Subject: Manual gantry spot welder for battery packs

Hello,

We supply equipment to small workshops that build and repair packs of cylindrical cells. They weld with hand-held pens today, and weld strength varies with the operator. We want a manual gantry spot welder: the operator chooses each weld by eye with both hands on the work, and the machine does the pressing and firing. We expect to sell 200 a year and can pay up to 4,800 euro each.

Packs weigh up to 35 kg. With their holders they stand up to 120 mm tall, and test pieces only 10 mm. Every weld in a field 180 mm wide and 400 mm front to back must be reachable without re-seating the pack. Two needles weld side by side, 6 mm apart and adjustable by at least 1 mm either way. Each needs its own force setting from 30 to 60 N. Current must go up to 10,000 A and stay at its set value when the contact varies from joint to joint. At full current we need a weld every 4 seconds.

The operator sits. The surface under the pack should be 650 to 850 mm from the floor, with knee room 580 mm high and 300 mm deep. Settings are entered at the machine, and the emergency stop must be in the seated operator's reach and view.

The table top may be at most 1,000 x 900 mm, and nothing may stand higher than 1,400 mm, because many customers have shelves above. One person must be able to roll the machine to another bench, so please stay under 110 kg.

The workshops are dry, and IP20 is enough. They have 230 V sockets and no compressed air. The machine may draw 600 W at most. The electrics must follow EN 60204-1.

Kind regards

# The design

**What the brief loads**

Two needles at 60 N push the head up with 120 N. I design for 140 N and limit the drive to 200 N. The pack adds 343 N to whatever carries it. If the weld loop has about 1 milliohm, 10,000 A needs 10 V, or 100 kW for a few milliseconds. The socket gives 600 W, so the energy must be stored.

**Move the pack, not the needles**

A head that travels 400 mm over a standing pack would need weld cables about 400 mm longer. Two such lengths of 70 mm² copper add 0.0175 x 0.8 / 70 = 0.2 milliohm, which costs 2 V at 10,000 A. So the bridge stands still and the pack slides under it by hand. Only the needle stroke is powered, which also serves the price.

The front-to-back slide runs on two supported 16 mm round rails, 700 long and 486 apart, each above a frame tube. Its travel is 455 mm. A second pair of round rails on top would put the plate 40 mm higher and leave 109 mm under the raised needles, too little for a 120 mm pack. Instead a cradle folded from 3 mm steel hangs between the round-rail blocks and carries two 20 mm profile rails. The plate top lies at 765 mm, and sideways travel is 200 mm.

The front blocks sit 50 mm before the plate's middle and the rear ones 150 behind it. The needles reach from 274 mm before the plate's middle to 180 behind it, so a pack that fills the field sits about 50 mm forward, over the front blocks. With the plate fully to one side, the worst of them carries 343 x 0.71 = 244 N. The needles add up to 140 x 424 / 200 / 2 = 148 N. Its rating is 770 N. The plate is 12 mm phenolic laminate with its screws sunk, so it doesn't short the cells that lie on it.

**Two heights, two slides**

One long powered stroke could cover 10 to 120 mm. Its screw would then need a foot bearing that stays about 99 mm over the plate, where a tall pack would hit it on its way back. I split the range. A hand-set slide lifts the whole column by 75 mm, and the servo moves the needles 71 mm. At the top the column's foot is 174 mm over the plate.

The hand slide is a 60 degree dovetail in C45 steel with a brass gib and two clamping knobs. An M8 screw sets it. Its lead angle is about 3 degrees, below the friction angle, so the column stays up when the knobs are slack.

**Pressing with a motor, weighing with springs**

There is no air supply for a cylinder, so a 100 W servo turns a 12 x 5 ball screw. At 140 N it needs 140 x 5 / (2π x 0.9) = 124 N mm of its rated 320. The screw can be driven backwards, so the motor has a brake. It stands directly above the screw, since the height limit leaves room for that.

The needles stand 78 mm before the screw, and the rail blocks are 43 apart. At the 200 N limit each block sees 200 x 78 / 43 = 363 N, against 4.61 kN.

Motor force alone would divide unequally between two needles on uneven cells. Each copper clamp therefore floats on two 8 mm posts in ball bushes, under its own 5 N/mm spring. A knob turn is 1 mm, so ten turns set 5 to 55 N. The pulse fires after both floats have risen 2 mm, and the head stops at 3, which adds 15 N. The needle tips are 0.7 mm off centre, so turning the needles sets them 4.6 to 7.4 mm apart.

Phenolic sleeves insulate the clamps from their posts, and a 10 mm phenolic plate separates head and carriage. The guard's arms, bar and wear strip are phenolic too, so they can't bridge cells.

**Holding 10,000 A**

A mains transformer would draw over 400 A from the socket. Capacitors fired through a thyristor would give whatever current the joint lets through. I use four 680 mF capacitors at 22 V, ½ x 2.72 x 22² = 658 J, and chop their current with three MOSFET modules of 4,000 A pulse rating each. A current sensor closes the loop. The minus bar lies on the plus bar with a polyester foil between, which keeps the switched loop small.

The supply stands on a shelf behind the beam. Under the table its cables would be longer.

**Frame and bridge**

Frame and bridge are welded from 30 x 30 x 1.5 steel tube. The beam has two tubes, 96 mm apart, which leaves room for the touchscreen's 93 mm cut-out. At 200 N the two tubes alone bend 200 x 820³ / (48 x 210,000 x 46,400) = 0.24 mm, and the folded face that joins them reduces that. The feet are clamped through steel spacers, so the bridge doesn't rest on plywood and rubber.

**Making 200 a year**

No piece needs a mould or a casting pattern. Tubes are sawn, and sheet is laser-cut and folded. The head's body and the column's slide, carriage and bearing blocks are milled from 6061, and the body's four bush seats are bored in one set-up. Motor posts, terminal bushes and pressure knobs are turned, and most laminate pieces are routed. The larger inside corners have radii of 5.5 and 8.5 mm, for cutters of 10 and 16.

Round and profile rails, ball screw, bearings, servo and driver, capacitors, modules, touchscreen, pedal and castors are bought.

**Cables, assembly and service**

The weld cables pass under the beam, and motor and sensor leads loop over its folded top edge. The table is built first, then slides and bridge. The column is finished on the bench and lowered onto the dovetail. Supply and control box are wired as units and screwed to the shelf.

One M4 screw frees a needle. Switching off dumps the bank through 3.4 ohm, which takes 3.4 x 2.72 x ln 22 = 29 s to reach 1 V. Service starts after that.

**Check against the brief**

- Field: met, 200 x 455 mm.
- Pack height: the tips travel from 3 to 149 mm over the plate, so the needles meet it. The weld cables hang less than 110 mm over the plate at the low setting. Whether they clear a 120 mm pack with the head raised is to be tested.
- Pack weight: met on the block ratings. At the front stop a pack that fills the field has its centre about over the front wheels, so the machine's own weight keeps it from tipping.
- Needle spacing: met, 4.6 to 7.4 mm.
- Needle force: the springs give 20 to 70 N. The stiff cables are bolted straight to the floating clamps, so the force at the tips is to be tested.
- Current: the modules allow 12,000 A if they share it evenly. For a 3 ms pulse the loop may have about 1.3 milliohm at most, with the capacitors' own resistance: the pulse then takes 390 J and leaves the bank at 14 V, where 13 V are needed. Its real value has to be worked out before release. Sharing, regulation and pulse length are to be tested.
- Weld rate: a 3 ms pulse at 100 kW takes the bank to 16.2 V, and 5.4 A refills it in 2.9 s. To be tested.
- Seat and table: met. The plate is at 765 mm, knee room is 650 high and 370 deep, and the table is 900 x 800. At its front stop the plate reaches 200 mm past the table edge.
- Height: met, 1,256 mm with the column raised.
- Mass: estimated at 97 kg, to be weighed. It rolls on four swivel castors, and the push one person needs is to be measured.
- Settings at the machine: met, on the touchscreen in the beam.
- Emergency stop: in view, but reach isn't shown for every plate position. It sits in the front of the beam, to the right of the touchscreen, and faces the operator. Its head is 118 mm behind the needles, 160 beside them and 219 above their tips at the low setting, so √(118² + 160² + 219²) = 296 mm from where the operator works. Behind the beam its head would stand only 5 mm above the beam's top, and the operator would have to reach over and would see little of it. With the plate at its front stop, the plate's edge is 584 mm before the button. Either a small operator's reach is shown to cover that, or the button must move forward.
- Power: the ratings add up to 550 W, with 400 VA for the transformer, 100 W for the servo and 50 W for the controls. Losses and the servo's peaks come on top, so the draw is to be tested. It takes two sockets.
- IP20 and EN 60204-1: to be tested. The yellow background that the emergency stop needs isn't in the model yet.
- Price: not costed. Parts and labour must still be added up against the 4,800 euro. Hand slides, stock sections and the absence of moulds and patterns serve it.

Two weak spots remain. The needles press 157 mm before the beam's face, so 200 N twists the beam with 31 N m. The resulting shift at the tips is to be measured. And fingers can get under the needles, which come down with up to 200 N. The guard ends 13 mm above the tips and doesn't keep them out, so a closer guard or a gentler approach must be designed first.

design.py (build123d, millimetres) builds the pieces and their assembly, and ends with product, the parts list, where each made piece names the folder of its shop programs. Its other words: bodies: what moves as one, the first standing still; joins: how the copies of a body hold; joints: a tree, each at 0 in the pose drawn; stops: copies that meet at the end of a range; couples: gears, screws, belts and cables; springs: their two ends; cables: drawn only; order: each copy with the way it comes from, and how far; show: about six seconds of the product at work; beside: lies by the product; carries: the load of its use; yearly: how many are made in a year; spec: the ratings, loads, sizes and flows of such a product; drives: what moves each axis; tools: tool points with their payload; unit: two parts of one bought reducer or screw. Part 1 of 4:

FILE: design.py
"""Manual gantry spot welder for packs of cylindrical cells: castered table, cross slide, fixed bridge, servo head and transistor supply."""

import math

from build123d import *


UP, DOWN, FRONT, BACK, RIGHT, LEFT = (0, 0, 1), (0, 0, -1), (0, -1, 0), (0, 1, 0), (1, 0, 0), (-1, 0, 0)
ON, UNDER = (Align.CENTER, Align.CENTER, Align.MIN), (Align.CENTER, Align.CENTER, Align.MAX)
SIDES = (-1, 1)

# Metric fasteners: pitch, clearance hole and counterbore by size
PITCH = {3: 0.5, 4: 0.7, 5: 0.8, 6: 1, 8: 1.25}
CLEAR = {3: 3.4, 4: 4.5, 5: 5.5, 6: 6.6, 8: 9}
CBORE = {3: 6, 4: 8, 5: 9, 8: 14}
LEAD_IN, EDGE = 0.5, 0.3
GRIP = 0.02  # a plug's squeeze, on each side
SHEET_PILOT, WOOD_PILOT = 2.3, 3.4  # for ST2.9 and ST4.8 tapping screws
STANDOFF_D, STANDOFF_H = 4.2, 10  # M3 self-clinching standoff
CLINCH_D = 5.4  # hole for an M4 self-clinching nut
LOCK_NUTS = {4: (7, 3.2, 5), 5: (8, 4.7, 6.2), 6: (10, 5.2, 7), 8: (13, 6.8, 9.2)}  # ISO 10511: flats, hexagon, height

# Table
TABLE_W, TABLE_D, TABLE_Z = 900, 800, 700
BOARD_T, MAT_T, BAND_T = 18, 2, 2
FRAME_Z = TABLE_Z - MAT_T - BOARD_T
TUBE, TUBE_WALL, TUBE_R, VENT_D = 30, 1.5, 2, 4
LEG_X, LEG_Y = 425, 375
CROSS_L, SIDE_L = 2 * LEG_X - TUBE, 2 * LEG_Y - TUBE
TOP_RAIL_Z, LOW_RAIL_Z, KNEE_RAIL_Y = FRAME_Z - TUBE / 2, 163, -15
CORNERS = [(sx * LEG_X, sy * LEG_Y) for sy in SIDES for sx in SIDES]
TOP_SCREW_Y, TOP_SCREW_HOLE, DRIVER_HOLE = 280, 5.3, 11  # the top is screwed on from inside the tubes
RIVET_NUT_D, RIVET_NUT_HEAD, RIVET_NUT_ROOM = 11, (16, 1.5), 17  # M8 rivet nuts for the bridge
FOOT_SPACER = (CLEAR[8], RIVET_NUT_HEAD[0], BOARD_T + MAT_T - RIVET_NUT_HEAD[1])  # the bridge is clamped to the frame, past board and mat

# Castors
CASTOR_H, CASTOR_TOP_T, CASTOR_TRAIL, WHEEL_D, WHEEL_W = 80, 2.5, 21, 50, 21
CASTOR_PLATE = (48, 90, 5)
CASTOR_HOLES = [(sx * 17, sy * 35) for sy in SIDES for sx in SIDES]
CASTOR_TURNS = (-48, -32, 0, 60)
LEG_Z = CASTOR_H + CASTOR_PLATE[2]
LEG_L = FRAME_Z - LEG_Z

# Bridge
BEAM_Y, BEAM_Z, BEAM_H, SKIN_T = 20, 945, 160, 2
BRIDGE_TOP = BEAM_Z + BEAM_H
POST_Y = (BEAM_Y + TUBE / 2, LEG_Y)
POSTS = [(sx * LEG_X, y) for y in POST_Y for sx in SIDES]
FOOT_W, FOOT_T, FOOT_BOLT, FOOT_END = 36, 5, 30, 12
POST_L = BRIDGE_TOP - SKIN_T - TABLE_Z - FOOT_T
BRIDGE_BOLT_Y = (POST_Y[0] - FOOT_BOLT, POST_Y[0] + FOOT_BOLT, POST_Y[1] - FOOT_BOLT)
BRIDGE_MID_Y, BRIDGE_RAIL_L = sum(POST_Y) / 2, POST_Y[1] - POST_Y[0] - TUBE
BEAM_RAIL_Y = BEAM_Y + SKIN_T + TUBE / 2
BEAM_RAILS = [(BEAM_RAIL_Y, BEAM_Z + SKIN_T + TUBE / 2), (BEAM_RAIL_Y, BRIDGE_TOP - SKIN_T - TUBE / 2), (POST_Y[1], BEAM_Z + TUBE / 2)]
ARCH_Z, ARCH_R = 853, 45
SHELF_Y, SHELF_Z = 95, BEAM_Z + TUBE
SHELF_D, SHELF_EARTH = POST_Y[1] - TUBE / 2 - SHELF_Y, (-120, 150)
PAD, PAD_Z = (60, BEAM_H - 2 * (SKIN_T + TUBE), 10), BEAM_Z + SKIN_T + TUBE  # welded behind the beam face
CLIP_TAB, CLIP_AT = (28, 56), (-50, 66)  # a tab behind the beam's top edge carries the firing lead's clip
CLIP_D, CLIP_T, CLIP_W, CLIP_ARM = 4, 1.2, 10, 10
SCREEN_X, SCREEN_Z, BEZEL, SCREEN_CUT, SCREEN_PLAY, DISPLAY = -313, 1024, (128, 102, 6), (119, 93), 0.6, (95, 54)
JACK_X = 5.5  # the touchscreen's clamp screws
STOP_AT, STOP_HOLE = (-160, 1048), 22.3  # ISO 22 mm stop button in the beam's face, beside the touchscreen: 296 from the needle tips

# Y slide: supported round rails of 16 with open blocks
Y_RAIL_X, Y_RAIL_Y, Y_RAIL_L, Y_SHAFT_D, Y_SHAFT_Z, Y_FOOT_W, Y_FOOT_T = 243, -40, 700, 16, 25, 40, 5
PACKER_PLAY = 1  # each rail stands on a steel strip that is let into the mat
Y_RAIL_HOLES = [(sx * 15, k * 150) for sx in SIDES for k in range(-2, 3)]
Y_BLOCK, Y_BLOCK_TOP, Y_BLOCK_Y = 45, 45, (-50, 150)  # the front blocks are set back, so that the plate's rear comes under the needles
Y_BLOCK_HOLES = [(sx * 16, sy * 15) for sx in SIDES for sy in SIDES]
Y_BLOCKS = [(sx * Y_RAIL_X, y) for sx in SIDES for y in Y_BLOCK_Y]
Y_NOW = -160
Y_BUFFER, STOP_DISC_T = (20, 8), 3  # rubber backed by a steel disc, at both ends of each shaft

# X slide: profile rails of 20 in a cradle that hangs between the Y blocks
CRADLE_T, CRADLE_Z, CRADLE_WALL_X = 3, 720, 214
CRADLE_W, CRADLE_D, CRADLE_RISE = 2 * Y_RAIL_X + Y_BLOCK, 2 * Y_BLOCK_Y[1] + Y_BLOCK, TABLE_Z + Y_BLOCK_TOP - CRADLE_Z
X_RAIL_L, X_RAIL_Y, X_RAIL = 410, 100, dict(w=20, h=17.5, waist=14.6, hole=6, head=9.5, sink=8.5)
X_RAIL_HOLES = [k * 60 for k in range(-3, 4)]
X_BLOCK = dict(w=44, h=30, gap=4.6, length=77.5, steel=50.5, along=36, across=32, thread=5, deep=6)
X_BLOCK_X, X_NOW = 65, 12
X_BLOCKS = [(sx * X_BLOCK_X, sy * X_RAIL_Y) for sy in SIDES for sx in SIDES]
X_BUFFER_D, X_BUFFER_L, X_BUFFER_STUD = 15, 10, 10
X_TRAVEL = 2 * (CRADLE_WALL_X - X_BUFFER_L - X_BLOCK_X) - X_BLOCK["length"]  # at its ends 35 are left for fingers between plate and post
X_BUFFERS = [(sx * CRADLE_WALL_X, sy * (X_RAIL_Y + 18), 14) for sx in SIDES for sy in SIDES]
PLATE, PLATE_SINK, PLATE_EDGE = (550, 570, 12), 5.5, 1
PLATE_Z = CRADLE_Z + CRADLE_T + X_BLOCK["h"]
PLATE_HOLES = [(x + sx * X_BLOCK["along"] / 2, y + sy * X_BLOCK["across"] / 2) for x, y in X_BLOCKS for sx in SIDES for sy in SIDES]

# Height slide: a 60 degree dovetail with a gib, on a self-locking M8 lead screw that lies in the rail
DOVE_W, DOVE_T, DOVE_DEPTH, DOVE_Z, DOVE_L, DOVE_SINK = 36, 28, 12, 930, 170, 22.4
DOVE_SLOPE = math.tan(math.radians(30))
DOVE_BOLT_Z = (987, 1024, 1061)
HEIGHT_RANGE, HEIGHT_STOP_Z, HEIGHT_STOP_Y, HEIGHT_STOP_SINK, NOTCH_X, NOTCH_DEPTH = (-5, 70), 1000, 2.8, 6.5, -10.3, 5.3
SLIDE_W, SLIDE_WIDE, SLIDE_T, SLIDE_Z, SLIDE_H, SLIDE_WIDE_Z, GROOVE_DEPTH = 60, 80, 24, 879, 162, 925, 11
SLIDE_Y = BEAM_Y - DOVE_T + GROOVE_DEPTH
SLIDE_FRONT, SLIDE_TOP = SLIDE_Y - SLIDE_T, SLIDE_Z + SLIDE_H
GIB_T, GIB_H, GIB_L, GIB_PLAY, GIB_SEAT_X, GIB_SEAT_D = 6, 10.6, 112, 0.3, 18.8, 6.5
STAR_D, STAR_H, STAR_STUD, STAR_Z, STAR_Y = 36, 21, 25, (942, 1026), SLIDE_Y - GROOVE_DEPTH / 2
GIB_Z, GIB_SCREW_L = sum(STAR_Z) / 2, 20  # a set screw between the knobs sets the gib's play and keeps it in its groove
GIB_SEATS = (STAR_Z[0], GIB_Z, STAR_Z[1])
CHANNEL_W, CHANNEL_DEPTH, CHANNEL_Z, RAIL_TOP = 15, 14, 974, DOVE_Z + DOVE_L
LIFT_D, LIFT_Y, LIFT_Z, LIFT_L, LIFT_THREAD = 8, BEAM_Y - DOVE_T + CHANNEL_DEPTH / 2, 985, 145, 100
LIFT_NUT_D, LIFT_NUT_L, LIFT_NUT_SEAT, LIFT_NUT_Z, LIFT_NUT_PLAY = 12, 21, 8, 1000, 0.05
BRACKET, BRACKET_BORE, BRACKET_SCREWS = (22, 27.5, 8), 8.1, [(s * 6, 14) for s in SIDES]
E_CLIP, GROOVE_W, SHIM = (6, 12, 0.7), 0.8, (8.1, 12, 1)  # DIN 6799 clip; the shim is narrower than the knob's stem, so that the slide passes it
LIFT_KNOB_D, LIFT_KNOB_H, LIFT_STEM_D, LIFT_STEM_H, LIFT_KNOB_BORE, LIFT_PIN, LIFT_PIN_Z = 32, 14, 13, 33, (8.1, 23), (3, 12), 14
LIFT_KNOB_Z = RAIL_TOP + BRACKET[2] + SHIM[2]
CORNER_R, BAY_R = 5.5, 8.5  # inside corners left by the cutters of 10 and 16

# Z axis: miniature rail of 15, ball screw 12 x 5 and a servo with a 40 flange
Z_RANGE, Z_LEAD = (-56, 15), 5
Z_BUFFER, Z_BUFFER_STUD = (8, 8), (3, 6)  # the carriage meets them 3 before its blocks would meet anything
LOW_BUFFERS, TOP_BUFFERS = [(s * 9, 18) for s in SIDES], [(s * 25.5, 0) for s in SIDES]
Z_RAIL_L, Z_RAIL_SEAT, Z_RAIL_PLAY, Z_RAIL = 160, 1, 0.1, dict(w=15, h=10, waist=12.6, hole=3.5, head=6, sink=4.5)
Z_RAIL_HOLES = (-60, -20, 20, 60)
Z_RAIL_Z = SLIDE_Z + SLIDE_H / 2
Z_BLOCK = dict(w=32, h=16, gap=4, length=42.1, steel=26.7, along=20, across=25, thread=3, deep=4)
Z_BLOCK_PITCH = 43
CARRIAGE_W, CARRIAGE_T, CARRIAGE_H, CARRIAGE_Z, CARRIAGE_BACK, CARRIAGE_BAY, CARRIAGE_SINK = 64, 47, 75, 943, 7, 42, 2.5
CARRIAGE_Y = SLIDE_FRONT + Z_RAIL_SEAT - Z_BLOCK["h"]
CARRIAGE_HOLES = [(sx * Z_BLOCK["across"] / 2, -CARRIAGE_BACK, CARRIAGE_H / 2 + sb * Z_BLOCK_PITCH / 2 + sz * Z_BLOCK["along"] / 2) for sx in SIDES for sb in SIDES for sz in SIDES]
NUT_SHELF_T, NUT_SHELF_DEPTH = 13, 39
NUT_Z = CARRIAGE_Z + (CARRIAGE_H + NUT_SHELF_T) / 2
SCREW_D, SCREW_Y = 12, -59
NUT_D, NUT_L, NUT_FLANGE, NUT_FLATS, NUT_FLANGE_T = 24, 31, 40, 30, 10
NUT_HOLES = [(16 * math.cos(math.radians(a)), 16 * math.sin(math.radians(a))) for a in (45, 135, 225, 315)]
BLOCK_BACK, BLOCK_FRONT, BLOCK_SCREW_Y = -9, -79, -15
TOP_BLOCK_H, TOP_BLOCK_SINK, TOP_BLOCK_SCREW_X, DOWEL_X, DOWEL_D, DOWEL_L, DOWEL_PLAY = 27, 5.3, (-23, 0, 23), 11.5, 3, 12, 0.02
PRESS = 0.02  # interference of the dowels
TOP_BEARING, BEARING_LIP_D, BEARING_LIP_T, NUT_WELL_D = (8, 22, 7), 17, 2, 24
BOSS, BOSS_R = (40, 28, 10), 8  # the pair lies in a boss under the block, which enters the carriage's bay
CAP_T, CAP_SCREW_X, NIP = 4, 15.5, 0.3  # the pair stands proud of its seat, so that the cap clamps the outer rings
BEARING_Z, SPACER = SLIDE_TOP - BOSS[2] - NIP, (8.1, 11.5, 1.5)
END_BLOCK_W, END_BLOCK_H, END_BLOCK_SINK, END_SCREW_X, END_BEARING, END_LIP_D = 28, 10, 4.3, 8, (6, 19, 6), 15
END_FLOAT = 1  # the foot bearing may slide this far either way in its seat
JOURNAL_L, JOURNAL_THREAD, DRIVE_END_D, DRIVE_END_L, FLAT = 25, 10.5, 6, 8, 0.5
MOTOR_POST, MOTOR_POSTS = (8, 22), [(sx * 25, sy * 15) for sx in SIDES for sy in SIDES]
SPIGOT_D, SPIGOT_L, SPIGOT_SEAT, SPIGOT_PLAY = 6, 2, 2.5, 0.03  # the posts' ends centre the motor plate on the bearing block
MOTOR_PLATE, MOTOR_PLATE_SINK = (60, 44, 8), 3.3
MOTOR_W, MOTOR_L, MOTOR_FLANGE_T, MOTOR_PILOT, MOTOR_SHAFT = 40, 88, 5, 30, (8, 25)
MOTOR_HOLES = [(s * 23 * math.cos(math.radians(45)), -s * 23 * math.sin(math.radians(45))) for s in SIDES]
MOTOR_PLUGS = ((-6, 57), (6, 78))  # power and encoder: across the flank, above the flange
TOP_BLOCK_TOP = SLIDE_TOP + TOP_BLOCK_H
MOTOR_Z = TOP_BLOCK_TOP + MOTOR_POST[1] + MOTOR_PLATE[2]
COUPLING_D, COUPLING_L, COUPLING_Z, COUPLING_SCREWS = 19, 25, BEARING_Z + JOURNAL_L, (4.5, 20.5)
COUPLING_HUB, COUPLING_RELIEF, KEY_HOLE = 8, 9, 5  # each shaft ends in its hub, and the beam between them is free
SHIELD_W, SHIELD_T, SHIELD_SCREW_Z = 24, 1, (SLIDE_Z - END_BLOCK_H / 2, SLIDE_TOP + 7)
SENSOR, SENSOR_HOLE, HOME_SENSOR = (20, 8, 8), 2.5, (-27.5, 1028)  # the upper rail block passes 1.5 from the home sensor's end

# Weld head
INSULATOR, INSULATOR_Z, INSULATOR_SINK = (84, 10, 101), 905, 4.5
INSULATOR_Y = CARRIAGE_Y - CARRIAGE_T
INSULATOR_SCREWS = [(sx * 26.5, z) for sx in SIDES for z in (952, 996)]
BODY_W, BODY_T, BODY_H, BODY_Z, BODY_EDGE, BODY_SINK = 65, 44, 87, 910, 1, 13
BODY_Y = INSULATOR_Y - INSULATOR[1]
BODY_SCREWS = [(sx * 8, z) for sx in SIDES for z in (8, 40)]
BAY_Z, BAY_TOP, BAY_WEB, BAY_BACK = 47, 77, 12, 5  # the yokes' rooms under the top plate
TOP_T, TOP_SINK = BODY_H - BAY_TOP, 4.5
PLUNGER_X, PLUNGER_Y, GUIDE_Y, FLOAT = 22.5, BODY_Y - BODY_T / 2, 12, 5
GUIDES = [(sx * PLUNGER_X, sy * GUIDE_Y) for sx in SIDES for sy in SIDES]
GUIDE_D, GUIDE_THREAD, GUIDE_HOLE, BUSH_D, BUSH_L = 8, 10, 9, 15, 45
FIRE_SENSOR_Y, FIRE_SENSOR_Z = -BAY_BACK - SENSOR[1] / 2, 66  # on the web, 1.5 from each yoke's side, which covers it after a lift of 2
GLAND_THREAD, GLAND_FLATS, GLAND_H, GLAND_BORE = 6, 8, 12, 2.6  # M6 glands grip the sensors' leads
SPLITTER, SPLITTER_AT, SPLITTER_PORT, SPLITTER_SCREW, SPLITTER_LEAD = (30, 18, 11), (-60, 985), 9, (0, 4), (-9, -2)  # joins both firing sensors to one lead, on the carriage's left flank
M8_PLUG, M8_REACH = (10, 26), 6  # IEC 61076-2-104
COVER_T, COVER_R, COVER_W, COVER_SCREW_Z = 1.2, 1.2, 68, 36
BOTTOM_W, BOTTOM_D, BOTTOM_T, BOTTOM_SINK = 80, 64, 10, 4.5
BOTTOM_Z = BODY_Z - BOTTOM_T
YOKE, SPRING_SEAT = (14, 33, 11), (11.5, 5)
YOKE_Z = BODY_Z + BAY_Z
SLEEVE_FLANGE, SLEEVE_SHANK, SLEEVE_BORE, SLEEVE_LEAD = (13, 2), (6.9, 8.5), 4.3, 0.4
SLEEVE_WASHER = (4.3, 12, 1)  # ISO 7093: it spreads the screw's force over the flange
GUIDE_Z = BOTTOM_Z - FLOAT
GUIDE_L = YOKE_Z - GUIDE_Z
FINE_D, FINE_PITCH, RELIEF_D, RELIEF_W = 16, 1, 14.6, 2  # M16 x 1 on both ends of the barrel
BARREL_D, BARREL_BORE, BARREL_FOOT, BARREL_STEM, BARREL_THREAD, BARREL_H = 17, 12, 10, 28, 48, 52
KNOB_D, KNOB_H, KNOB_EDGE, KNOB_DEPTH, KNOB_THREAD, KNOB_Z, KNOB_TURNS = 22, 26, 0.8, 22, 18.5, 1032, (-5, 18)
SPRING_D, SPRING_WIRE, SPRING_COILS, SPRING_PRELOAD = 11, 1.6, 16, 6  # 5 N/mm: preload 5 to 55 N over ten turns, and 15 N more at a float of 3
SPRING_Z = YOKE_Z + YOKE[2] - SPRING_SEAT[1]
SPRING_L = KNOB_Z + KNOB_DEPTH - SPRING_Z
CLAMP_GAP, CLAMP_X, CLAMP_HALF, CLAMP_H, CLAMP_STEP_X, CLAMP_EAR_H, SLEEVE_HOLE = 0.6, 37, 20, 18, 30, 14, 7
CLAMP_Z = GUIDE_Z - SLEEVE_WASHER[2] - SLEEVE_FLANGE[1]
NOSE_X, NOSE_BACK, NOSE_H = 13, -4, 28
BEAK_X, BEAK_Y, BEAK_H, BEAK_BORE = 8, (-26, -14), 41, 3.2  # behind the guard's bar a beak steadies the needle to 22 from its tip
LUG_PAD_X, LUG_PAD, LUG_Y, LUG_Z = 20, 20, 33, -4
NEEDLE_D, NEEDLE_L, NEEDLE_TIP, NEEDLE_CONE, NEEDLE_X, NEEDLE_Z = 3, 62, 1.5, 6, 3, 829
NEEDLE_OFFSET = 0.7  # the tips are off centre: turning the needles sets them 4.6 to 7.4 apart
SEAT_Y, JAW_GAP = -22, 0.4  # the needle lies half in the clamp's front and half in its jaw
CLAMP_FRONT = SEAT_Y + JAW_GAP / 2
JAW_H, JAW_T, JAW_HEEL, JAW_SCREW = 22, 5, 2, (8, -15)
NEEDLE_Y = PLUNGER_Y + SEAT_Y
GUARD_T, GUARD_Z, GUARD_BAR, GUARD_BAR_Z, GUARD_SCREW_Y, GUARD_TAB = 3, 842, (10, 8), 851, (-39, -59), 31
STRIP_T, STRIP_SCREW_X = 2, 26  # arms, bar and wear strip are all insulators, so the guard can bridge neither cells nor needles
GUARD_BAR_Y = BODY_Y - BOTTOM_D + GUARD_BAR[0] / 2
LUG_T, LUG_BARREL, LUG_L = 4, 16, 40  # tubular lug, 70 mm2, M8
LUG_WASHER = (8.4, 18, 2)  # DIN 6796, drawn flat
HEAD_LUG_DROP, SUPPLY_LUG_LEAN, SENSE_EYE_TURN = (5, 30), (60, -45), 70

# Weld supply, measured from its lower left front corner
SUPPLY_AT, SUPPLY_L, SUPPLY_W, SUPPLY_H = (-67, 100, 985), 412, 230, 223
CASE_T, CASE_R, FLOOR_T, FLOOR_R, FLOOR_LIP = 1.5, 1.5, 2, 2, 22
BEZEL_L, REAR_LIP, FRONT_LIP, TONGUE_W = 20, 20, 35, 214
RUBBER_FOOT = (20, SUPPLY_AT[2] - SHELF_Z)
SUPPLY_FEET = [(x, y) for x in (32, 312) for y in (45, 210)]
END_SCREWS = [(x, y) for x in (12, 395) for y in (20, 210)]
LIP_SCREWS, REAR_SCREW, FRONT_SCREW = [(60, 14), (360, 14)], (10, 100), (386, 165)
FAR_HEM_Z = 60  # the cover's far side ends here, so that it clears the brake's ram
VENT_AT, VENT_PITCH, VENT_COUNT, VENT_HOLE = (274, 153), (7, 6.1), (14, 10), 3.5
TERMINAL_WINDOW, PANEL_X, PANEL_Z, PANEL_T = (182, 337, 136), (167, 352), (24, 150), 8
PANEL_SCREWS, TERMINAL_X, TERMINAL_Z = [(259.5, 142), (174, 35), (345, 35)], (217, 302), 100
TERMINAL_FLANGE, TERMINAL_D, TERMINAL_THREAD, TERMINAL_PLAY = (24, 4), 18, 8, 0.2  # the bolt is screwed tight into its bush from inside, and stands out as a fixed stud
TERMINAL_L = PANEL_T + 0.5  # longer than the panel is thick, so that the bolt clamps copper only
CAN_D, CAN_H, CAN_POST_H, CAN_POST_Y, CAN_Y, CAN_X = 90, 150, 6, 16, 178, [82 + 92 * k for k in range(4)]
CAN_STUD, CAN_HOLE, CAN_NUT_ROOM = (12, 16), 16.5, 27  # a nylon shoulder nut keeps each stud off the floor
CAN_PAD, CAN_PAD_FITTED = (24, 70, 10), 7  # each can stands on foam: its nut draws it down until its posts lie level with the modules'
CAN_Z = FLOOR_T + CAN_PAD_FITTED
BUS_T, BUS_W, BUS_Z, BUS_Y, PLUS_LEG_X, OUTPUT_TAB_W = 4, 24, CAN_Z + CAN_H + CAN_POST_H, CASE_T + TERMINAL_L, 366, 30
FOIL_T, FOIL_LAP, FOIL_HOLE, BUS_RIM, BUS_WINDOW = 1, 3, 13, 17, 18  # minus lies on plus with a foil between, which keeps the switched loop near 15 nH
MINUS_Z, BAR_SPACER = BUS_Z + BUS_T + FOIL_T, (CLEAR[6], 16, BUS_T + FOIL_T)
MODULE, MODULE_BASE_T, MODULE_POST_Y, MODULE_Y, MODULE_X = (62, 108, 30), 6, 28, 75, (195, 260, 325)  # posts from the front: output, minus, plus
GATE_Y = -48
MODULE_HOLES = [(sx * 24, sy * 46.5) for sx in SIDES for sy in SIDES]
SINK_L, SINK_W, SINK_T, FIN_T, FIN_H, FIN_PITCH, FIN_COUNT = 220, 110, 6, 3, 30, 11, 8
SINK_AT = (MODULE_X[1], MODULE_Y, BUS_Z - MODULE[2])
SINK_HOLES, THERMISTOR_X = [(sx * 104, sy * 50) for sx in SIDES for sy in SIDES], -104
PILLAR_D, PILLAR_L, PILLAR_THREAD = 10, SINK_AT[2] - SINK_T - FLOOR_T, 12
TRANSFORMER_AT, TRANSFORMER_HOLES = (88, 72), [(sx * 40, sy * 43) for sx in SIDES for sy in SIDES]
RECTIFIER, RECTIFIER_AT, BLADE_AT, BLADE_TOP = (28.5, 28.5, 11), (160, 100), 9, 21
BOARD_THICK, BOARD_EDGE = 1.6, 5
WELD_BOARD, CHARGER_BOARD, CHARGER_AT = (120, 112), (176, 110), (268, 75)
FLOOR_VENT, FLOOR_VENT_AT, FLOOR_VENT_PITCH, FLOOR_VENT_COUNT = (40, 3), (268, 92), 10, 14  # part of the fans' air leaves past rectifier and charger
HALL_AT, HALL_HOLES, HALL_FOOT = (PLUS_LEG_X, 55), (-13, 13), 3
FLANGE_T, EYE_T = 2, 0.8  # feet of the bought gear, and ring terminals
FAN, FAN_T, FAN_HOLES, FAN_Y, FAN_Z = 80, 25, [(sx * 35.75, sy * 35.75) for sx in SIDES for sy in SIDES], (80, 170), 170
INLET_CUT, SUPPLY_INLET = (27.5, 47.5), (85, 108)  # IEC 60320 C14 inlet with switch and fuse
INLET_DEPTH, INLET_TABS, TAB, RECEPTACLE = 24, [(-4, 14), (4, 14), (0, -11)], (0.8, 4.8, 8), (3.6, 7, 18)  # switched live, neutral and earth
SIGNAL_CUT, SIGNAL_AT = (10, 46), (20, 170)
SUPPLY_EARTH = (26, 138)

# Control box, measured from its lower left front corner
CONTROL_AT, CONTROL_L, CONTROL_W, CONTROL_H = (-400, 105, SUPPLY_AT[2]), 250, 280, 86
CONTROL_FEET = [(x, y) for x in (20, 230) for y in (18, 244)]
CONTROL_SCREWS = [(40, 14), (240, 14)]
DRIVER_AT, DRIVER_HOLES, DRIVER_H, DRIVER_PE = (65, 115), [(0, -80), (0, 80)], 42, (-47, 40)
CONTACTOR_AT, CONTACTOR_HOLES = (100, 230), [(-26, -17), (26, 17)]
POLE_X, POLE_Y, POLE_Z = 16, dict(neutral=-16, live=-8, spare=0, auxiliary=8, coil=16), 37  # the contactor's terminals: line at the left, load at the right
PSU_AT, PSU_HOLES = (192, 190), [(sx * 31, sy * 37) for sx in SIDES for sy in SIDES]
PSU_TERMINALS, PSU_TERMINAL_Z = dict(live=(-32.5, 42), neutral=(-23, 42), earth=(-13.5, 42)), 20
MOTION_BOARD, MOTION_AT = (90, 110), (193, 85)
GROMMET_D, GROMMET_X, PORT_Z, CONTROL_INLET_X, SOCKET_X, SOCKET_D = 25, (132, 176), 52, 55, 138, 16.2
CONTROL_EARTH, CONTROL_BOND, DRIVER_EARTH, PSU_EARTH = (40, 250), (137, 52), (18, 226), (215, 262)
TIE_BUNDLE, TIE_Y = 15, 8  # a tie round each bundle bears on the inside of its grommet

# Where the leads plug in, from the middle of each board
CHARGER_JACKS = dict(rectifier=(-80, -12), link=(-81, 20), bank=(80, 22))
WELD_JACKS = dict(charger=(38, 47), gate1=(53, -32), gate2=(53, -16), gate3=(53, 0), current=(53, 16), thermistor=(53, 32), sense=(30, -48), signal=(-25, -48), fan1=(-40, 8), fan2=(-40, 34))
MOTION_JACKS = dict(screen=(-26, -32), stop=(-29, -14), home=(24, -38), fire=(24, -20), link=(24, 0), driver=(-30, 12), contactor=(-26, 32), pedal=(-8, 47), power=(22, 47))

# On the floor
PEDAL_AT, PEDAL_W, PEDAL_L, PEDAL_H, PEDAL_PIN = (90, -245, 0), 62, 116, 30, (0, 44, 20)
PLUGS_AT = ((-343, 440, 0), (-171, 440, 0))


def at(point, way=UP):
    """A place whose z axis points that way."""
    return Plane(point, x_dir=(0, 1, 0) if way[0] else (1, 0, 0), z_dir=way).location


def mouths(way, points):
    """Mouths of holes that open that way."""
    return Locations(*[at(p, way) for p in points])


def level(points, z=0, about=(0, 0)):
    return [(about[0] + x, about[1] + y, z) for x, y in points]


def upright(points, y=0):
    return [(x, y, z) for x, z in points]


def board_holes(size):
    return [(sx * (size[0] / 2 - BOARD_EDGE), sy * (size[1] / 2 - BOARD_EDGE)) for sx in SIDES for sy in SIDES]


def span(x0, x1, y0, y1, z0, z1, mode=Mode.ADD):
    with Locations(((x0 + x1) / 2, (y0 + y1) / 2, (z0 + z1) / 2)):
        Box(abs(x1 - x0), abs(y1 - y0), abs(z1 - z0), mode=mode)


def hole(d, depth):
    Cylinder(d / 2, depth, align=UNDER, mode=Mode.SUBTRACT)


def tapped(size, depth):
    """A blind thread, with its core hole three pitches deeper."""
    hole(size, depth)
    hole(size - PITCH[size], depth + 3 * PITCH[size])


def counterbored(size, sink, depth):
    hole(CLEAR[size], depth)
    hole(CBORE[size], sink)


def seat(d, depth):
    """An H7 bore with its lead-in."""
    hole(d, depth)
    Cone(d / 2, d / 2 + LEAD_IN, LEAD_IN, align=UNDER, mode=Mode.SUBTRACT)


def turned(*profile):
    """A round piece from its (radius, z) outline."""
    with BuildPart() as piece:
        with BuildSketch(Plane.XZ):
            Polygon(*profile, align=None)
        revolve(axis=Axis.Z)
    return piece.part


def ring(bore, outside, height):
    with BuildPart() as piece:
        with BuildSketch():
            Circle(outside / 2)
            Circle(bore / 2, mode=Mode.SUBTRACT)
        extrude(amount=height)
    return piece.part


def folded(plane, line, t, r):
    """The section of a sheet folded at right angles; the sheet lies to the left of the line."""
    points = [Vector(p) for p in line]
    ways = [(b - a).normalized() for a, b in zip(points, points[1:])]
    lefts = [Vector(-w.Y, w.X) * t for w in ways]
    far = [points[0] + lefts[0], *(p + a + b for p, a, b in zip(points[1:], lefts, lefts[1:])), points[-1] + lefts[-1]]
    with BuildSketch(plane) as section:
        Polygon(*points, *far[::-1], align=None)
        for k in range(1, len(points) - 1):
            outer, inner = (points[k], far[k]) if ways[k - 1].cross(ways[k]).Z > 0 else (far[k], points[k])
            fillet(section.vertices().sort_by_distance(outer)[0], r + t)
            fillet(section.vertices().sort_by_distance(inner)[0], r)
    return section.sketch


def pan(length, width, ends, sides, t, r):
    """A sheet on z = 0 with four flanges folded up, and open corners."""
    x, y = length / 2, width / 2
    with BuildPart() as piece:
        extrude(folded(Plane.XZ, [(-x, ends), (-x, 0), (x, 0), (x, ends)], t, r), amount=y - t - r, both=True)
        extrude(folded(Plane.YZ, [(-y, sides), (-y, 0), (y, 0), (y, sides)], t, r), amount=x - t - r, both=True)
    return piece.part


def tube(length):
    with BuildPart() as piece:
        with BuildSketch(Plane.YZ):
            RectangleRounded(TUBE, TUBE, TUBE_R)
            RectangleRounded(TUBE - 2 * TUBE_WALL, TUBE - 2 * TUBE_WALL, TUBE_R - TUBE_WALL, mode=Mode.SUBTRACT)
        extrude(amount=length / 2, both=True)
    return piece.part


def vented_tube(length):
    with BuildPart() as piece:
        add(tube(length))
        with mouths(DOWN, [(0, 0, -TUBE / 2)]):  # vent for welding
            hole(VENT_D, TUBE_WALL)
    return piece.part


def screwed_tube(screws, rivet_nuts=()):
    with BuildPart() as piece:
        add(tube(SIDE_L))
        with mouths(DOWN, [(x, 0, -TUBE / 2) for x in screws]):
            hole(DRIVER_HOLE, TUBE_WALL)
            hole(TOP_SCREW_HOLE, TUBE)
        for x in rivet_nuts:
            with mouths(UP, [(x, 0, TUBE / 2)]):
                hole(RIVET_NUT_D, TUBE_WALL)
    return piece.part


# Table


def make_leg():
    return tube(LEG_L)


def make_cross_rail():
    return vented_tube(CROSS_L)


def make_lower_side_rail():
    return vented_tube(SIDE_L)


def make_top_side_rail():
    return screwed_tube([-TOP_SCREW_Y], BRIDGE_BOLT_Y)


def make_bearer():
    return screwed_tube([-TOP_SCREW_Y, TOP_SCREW_Y])


def make_castor_plate():
    with BuildPart() as piece:
        with BuildSketch():
            RectangleRounded(*CASTOR_PLATE[:2], 3)
            with Locations(*CASTOR_HOLES):
                Circle(CLEAR[6] / 2, mode=Mode.SUBTRACT)
        extrude(amount=CASTOR_PLATE[2])
    return piece.part


TOP_SCREWS = [(sx * LEG_X, -TOP_SCREW_Y) for sx in SIDES] + [(sx * Y_RAIL_X, sy * TOP_SCREW_Y) for sx in SIDES for sy in SIDES]
Y_RAIL_SCREWS = [(sx * Y_RAIL_X + x, Y_RAIL_Y + y) for sx in SIDES for x, y in Y_RAIL_HOLES]
BRIDGE_BOLTS = [(sx * LEG_X, y) for sx in SIDES for y in BRIDGE_BOLT_Y]


def make_table_board():
    with BuildPart() as piece:
        with BuildSketch():
            Rectangle(TABLE_W - 2 * BAND_T, TABLE_D - 2 * BAND_T)
            with Locations(*TOP_SCREWS, *Y_RAIL_SCREWS):
                Circle(WOOD_PILOT / 2, mode=Mode.SUBTRACT)
            with Locations(*BRIDGE_BOLTS):
                Circle(RIVET_NUT_ROOM / 2, mode=Mode.SUBTRACT)
        extrude(amount=BOARD_T)
    return piece.part


def make_table_mat():
    with BuildPart() as piece:
        with BuildSketch():
            Rectangle(TABLE_W - 2 * BAND_T, TABLE_D - 2 * BAND_T)
            with Locations(*[(s * Y_RAIL_X, Y_RAIL_Y) for s in SIDES]):
                Rectangle(Y_FOOT_W + PACKER_PLAY, Y_RAIL_L + PACKER_PLAY, mode=Mode.SUBTRACT)
            with Locations(*BRIDGE_BOLTS):
                Circle(RIVET_NUT_ROOM / 2, mode=Mode.SUBTRACT)
        extrude(amount=MAT_T)
    return piece.part


def make_rail_packer():
    with BuildPart() as piece:
        with BuildSketch():
            RectangleRounded(Y_FOOT_W, Y_RAIL_L, 1)
            with Locations(*Y_RAIL_HOLES):
                Circle(CLEAR[5] / 2, mode=Mode.SUBTRACT)
        extrude(amount=MAT_T)
    return piece.part


def make_foot_spacer():
    return ring(*FOOT_SPACER)


def edge_band(length):
    with BuildPart() as piece:
        Box(length, BAND_T, BOARD_T + MAT_T)
    return piece.part


def make_long_edge_band():
    return edge_band(TABLE_W)


def make_short_edge_band():
    return edge_band(TABLE_D - 2 * BAND_T)


# Bridge


def make_post():
    return tube(POST_L)


def make_bridge_rail():
    return vented_tube(BRIDGE_RAIL_L)


def make_post_cap():
    with BuildPart() as piece:
        with BuildSketch():
            RectangleRounded(TUBE, TUBE, TUBE_R)
        extrude(amount=SKIN_T)
    return piece.part


def foot(back, bolts):
    front = FOOT_BOLT + FOOT_END
    with BuildPart() as piece:
        with BuildSketch():
            with Locations((0, (back - front) / 2)):
                RectangleRounded(FOOT_W, back + front, 3)
            with Locations(*[(0, y) for y in bolts]):
                Circle(CLEAR[8] / 2, mode=Mode.SUBTRACT)
            Circle(3, mode=Mode.SUBTRACT)  # vents the post
        extrude(amount=FOOT_T)
    return piece.part


def make_front_foot():
    return foot(FOOT_BOLT + FOOT_END, (-FOOT_BOLT, FOOT_BOLT))


def make_rear_foot():
    return foot(FOOT_W / 2, (-FOOT_BOLT,))


CLIP_TAB_X = -(CLIP_AT[0] + CLIP_ARM)  # the face is drawn as seen from behind


def make_beam_face():
    """Folded back round both tubes, so that cables meet no cut edge."""
    with BuildPart() as piece:
        extrude(folded(Plane.YZ, [(0, TUBE), (0, 0), (BEAM_H, 0), (BEAM_H, TUBE)], SKIN_T, TUBE_R), amount=CROSS_L / 2, both=True)
        with BuildSketch(Plane.XZ.offset(-BEAM_H)):
            with Locations((CLIP_TAB_X, TUBE / 2)):
                RectangleRounded(CLIP_TAB[0], CLIP_TAB[1] - TUBE / 2, 4, align=(Align.CENTER, Align.MIN))
        extrude(amount=SKIN_T)
        with mouths(BACK, [(CLIP_TAB_X, BEAM_H, CLIP_AT[1] - BEAM_Y)]):
            hole(CLEAR[4], SKIN_T)
        with BuildSketch():
            with Locations((-SCREEN_X, SCREEN_Z - BEAM_Z)):
                RectangleRounded(*SCREEN_CUT, 1)
            with Locations((-STOP_AT[0], STOP_AT[1] - BEAM_Z)):
                Circle(STOP_HOLE / 2)
            with Locations(*[(0, z - BEAM_Z) for z in DOVE_BOLT_Z]):
                Circle(CLEAR[8] / 2)
        extrude(amount=SKIN_T, mode=Mode.SUBTRACT)
    return piece.part


def make_head_pad():
    with BuildPart() as piece:
        with BuildSketch():
            Rectangle(*PAD[:2], align=(Align.CENTER, Align.MIN))
            with Locations(*[(0, z - PAD_Z) for z in DOVE_BOLT_Z]):  # tapped M8
                Circle(4, mode=Mode.SUBTRACT)
        extrude(amount=PAD[2])
    return piece.part


def make_side_panel():
    with BuildPart() as piece:
        with BuildSketch():
            with Locations((0, -ARCH_R)):
                Rectangle(BRIDGE_RAIL_L + TUBE, BRIDGE_TOP - ARCH_Z + ARCH_R, align=(Align.CENTER, Align.MIN))
            RectangleRounded(BRIDGE_RAIL_L, 4 * ARCH_R, ARCH_R, align=(Align.CENTER, Align.MAX), mode=Mode.SUBTRACT)
        extrude(amount=SKIN_T)
    return piece.part


SHELF_SCREWS = [p[:2] for p in level(SUPPLY_FEET, about=SUPPLY_AT) + level(CONTROL_FEET, about=CONTROL_AT)]


def make_shelf():
    with BuildPart() as piece:
        extrude(folded(Plane.YZ, [(SHELF_D, -TUBE), (SHELF_D, 0), (0, 0), (0, -TUBE)], SKIN_T, SKIN_T), amount=LEG_X + TUBE / 2, both=True)
        with mouths(UP, level(SHELF_SCREWS, about=(0, -SHELF_Y))):
            hole(CLEAR[4], SKIN_T)
        with mouths(UP, level([SHELF_EARTH], about=(0, -SHELF_Y))):
            hole(CLINCH_D, SKIN_T)
        with mouths(UP, level([(x, CAN_Y - SHELF_Y) for x in CAN_X], about=SUPPLY_AT)):
            hole(CAN_NUT_ROOM, SKIN_T)
    return piece.part


# Cross slide

Y_BLOCK_SCREWS = [(x + dx, y + dy) for x, y in Y_BLOCKS for dx, dy in Y_BLOCK_HOLES]
X_RAIL_SCREWS = [(x, sy * X_RAIL_Y) for sy in SIDES for x in X_RAIL_HOLES]


def make_cradle():
    wall, edge = CRADLE_WALL_X + CRADLE_T, CRADLE_W / 2
    with BuildPart() as piece:
        extrude(folded(Plane.XZ, [(-edge, CRADLE_RISE), (-wall, CRADLE_RISE), (-wall, 0), (wall, 0), (wall, CRADLE_RISE), (edge, CRADLE_RISE)], CRADLE_T, CRADLE_T), amount=CRADLE_D / 2, both=True)
        with mouths(UP, level(Y_BLOCK_SCREWS, CRADLE_RISE + CRADLE_T)):
            hole(CLEAR[5], CRADLE_T)
        with mouths(UP, level(X_RAIL_SCREWS, CRADLE_T)):
            hole(CLEAR[5], CRADLE_T)
        for way, buffers in ((RIGHT, X_BUFFERS[:2]), (LEFT, X_BUFFERS[2:])):
            with mouths(way, buffers):
                hole(CLEAR[4], CRADLE_T)
    return piece.part


def make_stop_disc():
    return ring(CLEAR[5], Y_BUFFER[0], STOP_DISC_T)


def make_work_plate():
    with BuildPart() as piece:
        with BuildSketch():
            RectangleRounded(*PLATE[:2], 2)
        extrude(amount=PLATE[2])
        chamfer(piece.faces().sort_by(Axis.Z)[-1].edges(), PLATE_EDGE)
        with mouths(UP, level(PLATE_HOLES, PLATE[2])):
            counterbored(5, PLATE_SINK, PLATE[2])
    return piece.part


# Height slide


def make_dovetail_rail():
    half, root = DOVE_W / 2, DOVE_DEPTH - DOVE_T
    waist = half - DOVE_DEPTH * DOVE_SLOPE
    with BuildPart() as piece:
        with BuildSketch():
            Polygon((-half, 0), (-half, root), (-waist, root), (-half, -DOVE_T), (half, -DOVE_T), (waist, root), (half, root), (half, 0), align=None)
        extrude(amount=DOVE_L)
        with BuildSketch(Plane.XZ.offset(DOVE_T)):  # notch for the stop screw
            with Locations((NOTCH_X, HEIGHT_STOP_Z + sum(HEIGHT_RANGE) / 2 - DOVE_Z)):
                RectangleRounded(half, HEIGHT_RANGE[1] - HEIGHT_RANGE[0] + 4, 3.2, align=(Align.MAX, Align.CENTER))
        extrude(amount=-NOTCH_DEPTH, mode=Mode.SUBTRACT)
        with BuildSketch(Plane.XZ.offset(DOVE_T)):  # channel for the lead screw and its nut
            with Locations((0, CHANNEL_Z - DOVE_Z)):
                RectangleRounded(CHANNEL_W, DOVE_L, 5, align=(Align.CENTER, Align.MIN))
        extrude(amount=-CHANNEL_DEPTH, mode=Mode.SUBTRACT)
        with mouths(FRONT, [(0, -DOVE_T, z - DOVE_Z) for z in DOVE_BOLT_Z]):
            counterbored(8, DOVE_SINK, DOVE_T)
        with mouths(UP, level(BRACKET_SCREWS, DOVE_L, (0, LIFT_Y - BEAM_Y))):
            tapped(4, 10)
    return piece.part


def make_height_screw():
    groove, clip = RAIL_TOP - LIFT_Z, E_CLIP[0] / 2
    with BuildPart() as piece:
        Cylinder(LIFT_D / 2, LIFT_L, align=ON)
        chamfer(piece.edges().filter_by(GeomType.CIRCLE), LEAD_IN)
        with Locations((0, 0, groove - GROOVE_W)):  # for the E-clip under the bracket
            add(ring(2 * clip, LIFT_D, GROOVE_W), mode=Mode.SUBTRACT)
        with mouths(RIGHT, [(LIFT_D / 2, 0, LIFT_KNOB_Z + LIFT_PIN_Z - LIFT_Z)]):
            hole(LIFT_PIN[0], LIFT_D)
    return piece.part


def make_height_nut():
    with BuildPart() as piece:
        Cylinder((LIFT_NUT_D - LIFT_NUT_PLAY) / 2, LIFT_NUT_L, align=ON)
        chamfer(piece.edges().filter_by(GeomType.CIRCLE), EDGE)
        with mouths(FRONT, [(0, -LIFT_NUT_D / 2, LIFT_NUT_SEAT + CHANNEL_DEPTH / 2)]):  # tapped M8
            hole(LIFT_D, LIFT_NUT_D)
    return piece.part


def make_height_bracket():
    w, depth, t = BRACKET
    with BuildPart() as piece:
        with BuildSketch():
            with Locations((0, BEAM_Y - LIFT_Y)):
                RectangleRounded(w, depth, 3, align=(Align.CENTER, Align.MAX))
            Circle(BRACKET_BORE / 2, mode=Mode.SUBTRACT)
            with Locations(*BRACKET_SCREWS):
                Circle(CLEAR[4] / 2, mode=Mode.SUBTRACT)
        extrude(amount=t)
    return piece.part


def make_height_knob():
    stem, rim, top = LIFT_STEM_D / 2, LIFT_KNOB_D / 2, LIFT_STEM_H + LIFT_KNOB_H
    with BuildPart() as piece:
        add(turned((0, 0), (stem, 0), (stem, LIFT_STEM_H), (rim - KNOB_EDGE, LIFT_STEM_H), (rim, LIFT_STEM_H + KNOB_EDGE), (rim, top - KNOB_EDGE), (rim - KNOB_EDGE, top), (0, top)))  # knurled
        with mouths(DOWN, [(0, 0, 0)]):
            hole(*LIFT_KNOB_BORE)
        with mouths(RIGHT, [(stem, 0, LIFT_PIN_Z)]):
            hole(LIFT_PIN[0], LIFT_STEM_D)
    return piece.part


def make_head_slide():
    narrow, wide, step = SLIDE_W / 2, SLIDE_WIDE / 2, SLIDE_WIDE_Z - SLIDE_Z
    left, right, lean = -DOVE_W / 2, DOVE_W / 2 + GIB_T + GIB_PLAY, GROOVE_DEPTH * DOVE_SLOPE
    with BuildPart() as piece:
        with BuildSketch(Plane.XZ) as outline:
            Polygon((-narrow, 0), (narrow, 0), (narrow, step), (wide, step), (wide, SLIDE_H), (-wide, SLIDE_H), (-wide, step), (-narrow, step), align=None)
            fillet([v for v in outline.vertices() if v.Y == step and abs(v.X) == narrow], CORNER_R)
        extrude(amount=SLIDE_T)
        with BuildSketch():
            Polygon((left, -GROOVE_DEPTH), (right, -GROOVE_DEPTH), (right - lean, 0), (left + lean, 0), align=None)
        extrude(amount=SLIDE_H, mode=Mode.SUBTRACT)
        span(-(Z_RAIL["w"] + Z_RAIL_PLAY) / 2, (Z_RAIL["w"] + Z_RAIL_PLAY) / 2, -SLIDE_T, Z_RAIL_SEAT - SLIDE_T, 0, SLIDE_H, Mode.SUBTRACT)
        with mouths(FRONT, [(0, Z_RAIL_SEAT - SLIDE_T, SLIDE_H / 2 + z) for z in Z_RAIL_HOLES]):
            tapped(3, 8)
        with mouths(FRONT, [(HOME_SENSOR[0] - SENSOR_HOLE, -SLIDE_T, HOME_SENSOR[1] - SLIDE_Z)]):
            tapped(3, 6)
        with mouths(UP, [(x, BLOCK_SCREW_Y - SLIDE_Y, SLIDE_H) for x in TOP_BLOCK_SCREW_X]):
            tapped(5, 10)
        with mouths(UP, [(s * DOWEL_X, BLOCK_SCREW_Y - SLIDE_Y, SLIDE_H) for s in SIDES]):
            hole(DOWEL_D - PRESS, DOWEL_L / 2 + 1)
        with mouths(DOWN, [(s * END_SCREW_X, BLOCK_SCREW_Y - SLIDE_Y, 0) for s in SIDES]):
            tapped(4, 8)
        with mouths(BACK, [(0, -GROOVE_DEPTH, LIFT_NUT_Z - SLIDE_Z)]):
            seat(LIFT_NUT_D, LIFT_NUT_SEAT)
        with mouths(RIGHT, [(wide, STAR_Y - SLIDE_Y, z - SLIDE_Z) for z in GIB_SEATS]):  # tapped M6
            hole(6, wide - DOVE_W / 2)
        with mouths(LEFT, [(-wide, HEIGHT_STOP_Y - GROOVE_DEPTH, HEIGHT_STOP_Z - SLIDE_Z)]):  # tapped M4
            hole(4, wide + NOTCH_X)
            hole(CBORE[4], HEIGHT_STOP_SINK)
    return piece.part


GIB_X = DOVE_W / 2 - GROOVE_DEPTH / 2 * DOVE_SLOPE + GIB_T / 2
GIB_SECTION = [(sx * GIB_T / 2 - sy * GIB_H / 2 * DOVE_SLOPE, sy * GIB_H / 2) for sx, sy in ((-1, -1), (1, -1), (1, 1), (-1, 1))]


def make_gib():
    with BuildPart() as piece:
        with BuildSketch():
            Polygon(*GIB_SECTION, align=None)
        extrude(amount=GIB_L / 2, both=True)
        with mouths(RIGHT, [(GIB_SEAT_X - GIB_X + GIB_T, 0, z - GIB_Z) for z in GIB_SEATS]):  # seats for the knobs' studs and the set screw
            hole(GIB_SEAT_D, GIB_T)
    return piece.part

# Z axis; the two bearing blocks have their origin on the ball screw's axis


def make_top_bearing_block():
    pair, back, front, low = 2 * TOP_BEARING[2] - NIP, BLOCK_SCREW_Y - SCREW_Y, BLOCK_FRONT - SCREW_Y, -BOSS[2]
    with BuildPart() as piece:
        span(-SLIDE_W / 2, SLIDE_W / 2, front, BLOCK_BACK - SCREW_Y, 0, TOP_BLOCK_H)
        with BuildSketch():
            RectangleRounded(*BOSS[:2], BOSS_R)
        extrude(amount=low)
        with mouths(DOWN, [(0, 0, low)]):
            seat(TOP_BEARING[1], pair)
            hole(BEARING_LIP_D, TOP_BLOCK_H)
        with mouths(UP, [(0, 0, TOP_BLOCK_H)]):
            hole(NUT_WELL_D, TOP_BLOCK_H - low - pair - BEARING_LIP_T)
        with mouths(DOWN, [(s * CAP_SCREW_X, 0, low) for s in SIDES]):
            tapped(4, 8)
        with mouths(DOWN, level(TOP_BUFFERS)):
            tapped(3, 7)
        with mouths(DOWN, [(s * DOWEL_X, back, 0) for s in SIDES]):
            hole(DOWEL_D + DOWEL_PLAY, DOWEL_L / 2 + 1)
            hole(DOWEL_D - 0.2, DOWEL_L / 2 + 2)
        with mouths(UP, [(x, back, TOP_BLOCK_H) for x in TOP_BLOCK_SCREW_X]):
            counterbored(5, TOP_BLOCK_SINK, TOP_BLOCK_H)
        with mouths(UP, level(MOTOR_POSTS, TOP_BLOCK_H)):
            hole(SPIGOT_D, SPIGOT_SEAT)
            tapped(3, 10)
        with mouths(FRONT, [(0, front, SHIELD_SCREW_Z[1] - SLIDE_TOP)]):
            tapped(3, 5)
        with mouths(RIGHT, [(SLIDE_W / 2, 0, COUPLING_Z + COUPLING_SCREWS[0] - SLIDE_TOP)]):  # the key's way to the coupling's lower screw
            hole(KEY_HOLE, SLIDE_W / 2)
    return piece.part


def make_end_bearing_block():
    front = BLOCK_FRONT - SCREW_Y
    with BuildPart() as piece:
        span(-END_BLOCK_W / 2, END_BLOCK_W / 2, front, BLOCK_BACK - SCREW_Y, -END_BLOCK_H, 0)
        with mouths(UP, [(0, 0, 0)]):
            seat(END_BEARING[1], END_BEARING[2] + 2 * END_FLOAT)
            hole(END_LIP_D, END_BLOCK_H)
        with mouths(DOWN, [(s * END_SCREW_X, BLOCK_SCREW_Y - SCREW_Y, -END_BLOCK_H) for s in SIDES]):
            counterbored(4, END_BLOCK_SINK, END_BLOCK_H)
        with mouths(UP, level(LOW_BUFFERS)):  # tapped M3
            hole(3, END_BLOCK_H)
        with mouths(FRONT, [(0, front, -END_BLOCK_H / 2)]):
            tapped(3, 5)
    return piece.part


def make_bearing_cap():
    with BuildPart() as piece:
        with BuildSketch():
            RectangleRounded(*BOSS[:2], BOSS_R)
            Circle(BEARING_LIP_D / 2, mode=Mode.SUBTRACT)
            with GridLocations(2 * CAP_SCREW_X, 1, 2, 1):
                Circle(CLEAR[4] / 2, mode=Mode.SUBTRACT)
        extrude(amount=CAP_T)
    return piece.part


def make_bearing_spacer():
    return ring(*SPACER)


def make_motor_post():
    (d, length), bore, spigot = MOTOR_POST, CLEAR[3] / 2, (SPIGOT_D - SPIGOT_PLAY) / 2
    end = [(bore, -SPIGOT_L), (spigot - EDGE, -SPIGOT_L), (spigot, EDGE - SPIGOT_L), (spigot, 0), (d / 2, 0)]
    return turned(*end, *[(r, length - z) for r, z in end[::-1]])


def make_motor_plate():
    t = MOTOR_PLATE[2]
    with BuildPart() as piece:
        with BuildSketch():
            RectangleRounded(*MOTOR_PLATE[:2], 2)
        extrude(amount=t)
        with mouths(UP, [(0, 0, t)]):  # 40 mm servo flange: pilot 30, two M4 on a circle of 46
            seat(MOTOR_PILOT, t)
        with mouths(UP, level(MOTOR_HOLES, t)):
            hole(4, t)
        with mouths(UP, level(MOTOR_POSTS, t)):
            counterbored(3, MOTOR_PLATE_SINK, t)
        with mouths(DOWN, level(MOTOR_POSTS)):
            hole(SPIGOT_D, SPIGOT_SEAT)
    return piece.part


def make_screw_shield():
    length = SHIELD_SCREW_Z[1] - SHIELD_SCREW_Z[0]
    with BuildPart() as piece:
        with BuildSketch():
            RectangleRounded(SHIELD_W, length + END_BLOCK_H, 2)
            with GridLocations(1, length, 1, 2):
                Circle(CLEAR[3] / 2, mode=Mode.SUBTRACT)
        extrude(amount=SHIELD_T)
    return piece.part


def make_z_carriage():
    shelf, axis = NUT_Z - CARRIAGE_Z, SCREW_Y - CARRIAGE_Y
    with BuildPart() as piece:
        span(-CARRIAGE_W / 2, CARRIAGE_W / 2, -CARRIAGE_T, 0, 0, CARRIAGE_H)
        for z, depth, reach in ((0, CARRIAGE_BACK, shelf - NUT_SHELF_T), (shelf, CARRIAGE_BACK, CARRIAGE_H), (0, NUT_SHELF_DEPTH, CARRIAGE_H)):
            with BuildSketch(Plane.XY.offset(z)):  # bays under and over the nut's shelf, and the shield's way
                with Locations((0, -depth)):
                    RectangleRounded(CARRIAGE_BAY, 2 * CARRIAGE_T, BAY_R, align=(Align.CENTER, Align.MAX))
            extrude(amount=reach, mode=Mode.SUBTRACT)
        with mouths(UP, [(0, axis, shelf)]):
            seat(NUT_D, NUT_SHELF_T)
        with mouths(UP, level(NUT_HOLES, shelf, (0, axis))):  # tapped M4
            hole(4, NUT_SHELF_T)
        with mouths(FRONT, [(x, y - BAY_R, z) for x, y, z in CARRIAGE_HOLES]):
            counterbored(3, CARRIAGE_SINK + BAY_R, CARRIAGE_T)
        with mouths(FRONT, [(x, -CARRIAGE_T, z - CARRIAGE_Z) for x, z in INSULATOR_SCREWS]):
            tapped(4, 12)
        with mouths(LEFT, [(-CARRIAGE_W / 2, SPLITTER_AT[0] + SPLITTER_SCREW[0] - CARRIAGE_Y, SPLITTER_AT[1] - SPLITTER_SCREW[1] - CARRIAGE_Z)]):
            tapped(3, 6)
    return piece.part


# Weld head


def make_insulating_plate():
    w, t, h = INSULATOR
    with BuildPart() as piece:
        with BuildSketch(Plane.XZ):
            RectangleRounded(w, h, 2, align=(Align.CENTER, Align.MIN))
        extrude(amount=t)
        with mouths(FRONT, [(x, -t, z - INSULATOR_Z) for x, z in INSULATOR_SCREWS]):
            counterbored(4, INSULATOR_SINK, t)
        with mouths(FRONT, [(x, -t, z + BODY_Z - INSULATOR_Z) for x, z in BODY_SCREWS]):  # tapped M4
            hole(4, t)
    return piece.part


HEAD_MIDDLE, BOTTOM_SCREWS, TOP_PLATE_SCREWS = (0, -BODY_T / 2), [(0, s * GUIDE_Y) for s in SIDES], [(0, -15), (0, 3)]
LEAD_HOLES = [(s * (BAY_WEB + SENSOR[2]) / 2, FIRE_SENSOR_Y) for s in SIDES]


def head_block(height):
    with BuildPart() as piece:
        span(-BODY_W / 2, BODY_W / 2, -BODY_T, 0, 0, height)
        chamfer(piece.edges().filter_by(Axis.Z).group_by(Axis.Y)[0], BODY_EDGE)
    return piece.part


def make_head_body():
    with BuildPart() as piece:
        add(head_block(BAY_TOP))
        with BuildSketch(Plane.XZ.offset(BAY_BACK)):
            with Locations(*[(s * (BAY_WEB + BODY_W) / 2, BAY_Z) for s in SIDES]):
                RectangleRounded(BODY_W, BODY_H, BAY_R, align=(Align.CENTER, Align.MIN))
        extrude(amount=BODY_T, mode=Mode.SUBTRACT)
        with mouths(DOWN, level(GUIDES, 0, HEAD_MIDDLE)):
            seat(BUSH_D, BUSH_L)
            hole(GUIDE_HOLE, BAY_Z)
        for way, z, screws in ((DOWN, 0, BOTTOM_SCREWS), (UP, BAY_TOP, TOP_PLATE_SCREWS)):
            with mouths(way, level(screws, z, HEAD_MIDDLE)):
                tapped(4, 8)
        with mouths(FRONT, upright(BODY_SCREWS, -BODY_T)):
            counterbored(4, BODY_SINK, BODY_T)
        with mouths(FRONT, [(0, -BODY_T, COVER_SCREW_Z)]):
            tapped(3, 6)
        with mouths(RIGHT, [(BAY_WEB / 2, FIRE_SENSOR_Y, FIRE_SENSOR_Z + SENSOR_HOLE)]):  # tapped M3 for both sensors
            hole(3, BAY_WEB)
    return piece.part


def make_top_plate():
    with BuildPart() as piece:
        add(head_block(TOP_T))
        with mouths(UP, level([(s * PLUNGER_X, 0) for s in SIDES], TOP_T, HEAD_MIDDLE)):  # tapped M16 x 1
            hole(FINE_D, TOP_T)
        with mouths(UP, level(LEAD_HOLES, TOP_T)):  # tapped M6
            hole(6, TOP_T)
        with mouths(UP, level(TOP_PLATE_SCREWS, TOP_T, HEAD_MIDDLE)):
            counterbored(4, TOP_SINK, TOP_T)
    return piece.part


def make_head_cover():
    half, front = COVER_W / 2, -BODY_T - COVER_T
    with BuildPart() as piece:
        extrude(folded(Plane.XY, [(-half, -1), (-half, front), (half, front), (half, -1)], COVER_T, COVER_R), amount=BODY_H, dir=UP)
        with mouths(FRONT, [(0, front, COVER_SCREW_Z)]):
            hole(CLEAR[3], COVER_T)
    return piece.part


def make_bottom_plate():
    with BuildPart() as piece:
        span(-BOTTOM_W / 2, BOTTOM_W / 2, -BOTTOM_D, 0, 0, BOTTOM_T)
        with mouths(DOWN, level(GUIDES, 0, HEAD_MIDDLE)):
            hole(GUIDE_HOLE, BOTTOM_T)
        with mouths(DOWN, level(BOTTOM_SCREWS, 0, HEAD_MIDDLE)):
            counterbored(4, BOTTOM_SINK, BOTTOM_T)
        for way in (LEFT, RIGHT):
            with mouths(way, [(way[0] * BOTTOM_W / 2, y, BOTTOM_T / 2) for y in GUARD_SCREW_Y]):
                tapped(3, 7)
    return piece.part


def make_guide_post():
    with BuildPart() as piece:
        Cylinder(GUIDE_D / 2, GUIDE_L, align=ON)
        chamfer(piece.edges().filter_by(GeomType.CIRCLE), EDGE)
        with Locations(at((0, 0, 0), DOWN), at((0, 0, GUIDE_L))):
            tapped(4, GUIDE_THREAD)
    return piece.part


def make_yoke():
    t = YOKE[2]
    with BuildPart() as piece:
        with BuildSketch():
            RectangleRounded(*YOKE[:2], 2)
        extrude(amount=t)
        with mouths(UP, [(0, s * GUIDE_Y, t) for s in SIDES]):
            hole(CLEAR[4], t)
        with mouths(UP, [(0, 0, t)]):
            hole(*SPRING_SEAT)
    return piece.part


def make_insulating_sleeve():
    (flange, t), (shank, length), bore = SLEEVE_FLANGE, SLEEVE_SHANK, SLEEVE_BORE / 2
    return turned((bore, t), (bore, -length), (shank / 2 - SLEEVE_LEAD, -length), (shank / 2, SLEEVE_LEAD - length), (shank / 2, 0), (flange / 2, 0), (flange / 2, t))


def make_needle_spring():
    return ring(SPRING_D - 2 * SPRING_WIRE, SPRING_D, SPRING_L)


def make_spring_barrel():
    bore, relief, thread, stem, lead = BARREL_BORE / 2, RELIEF_D / 2, FINE_D / 2, BARREL_D / 2, (FINE_D - RELIEF_D) / 2
    return turned((bore, -BARREL_FOOT), (relief, -BARREL_FOOT), (thread, lead - BARREL_FOOT), (thread, -RELIEF_W), (relief, -RELIEF_W), (relief, 0), (stem, 0),
                  (stem, BARREL_STEM), (relief, BARREL_STEM), (relief, BARREL_STEM + RELIEF_W), (thread, BARREL_STEM + RELIEF_W),
                  (thread, BARREL_THREAD - lead), (relief, BARREL_THREAD), (relief, BARREL_H), (bore, BARREL_H))


def make_pressure_knob():
    with BuildPart() as piece:
        Cylinder(KNOB_D / 2, KNOB_H, align=ON)  # knurled
        chamfer(piece.edges().filter_by(GeomType.CIRCLE), KNOB_EDGE)
        with mouths(DOWN, [(0, 0, 0)]):
            hole(FINE_D, KNOB_THREAD)
            hole(FINE_D - FINE_PITCH, KNOB_DEPTH)
    return piece.part
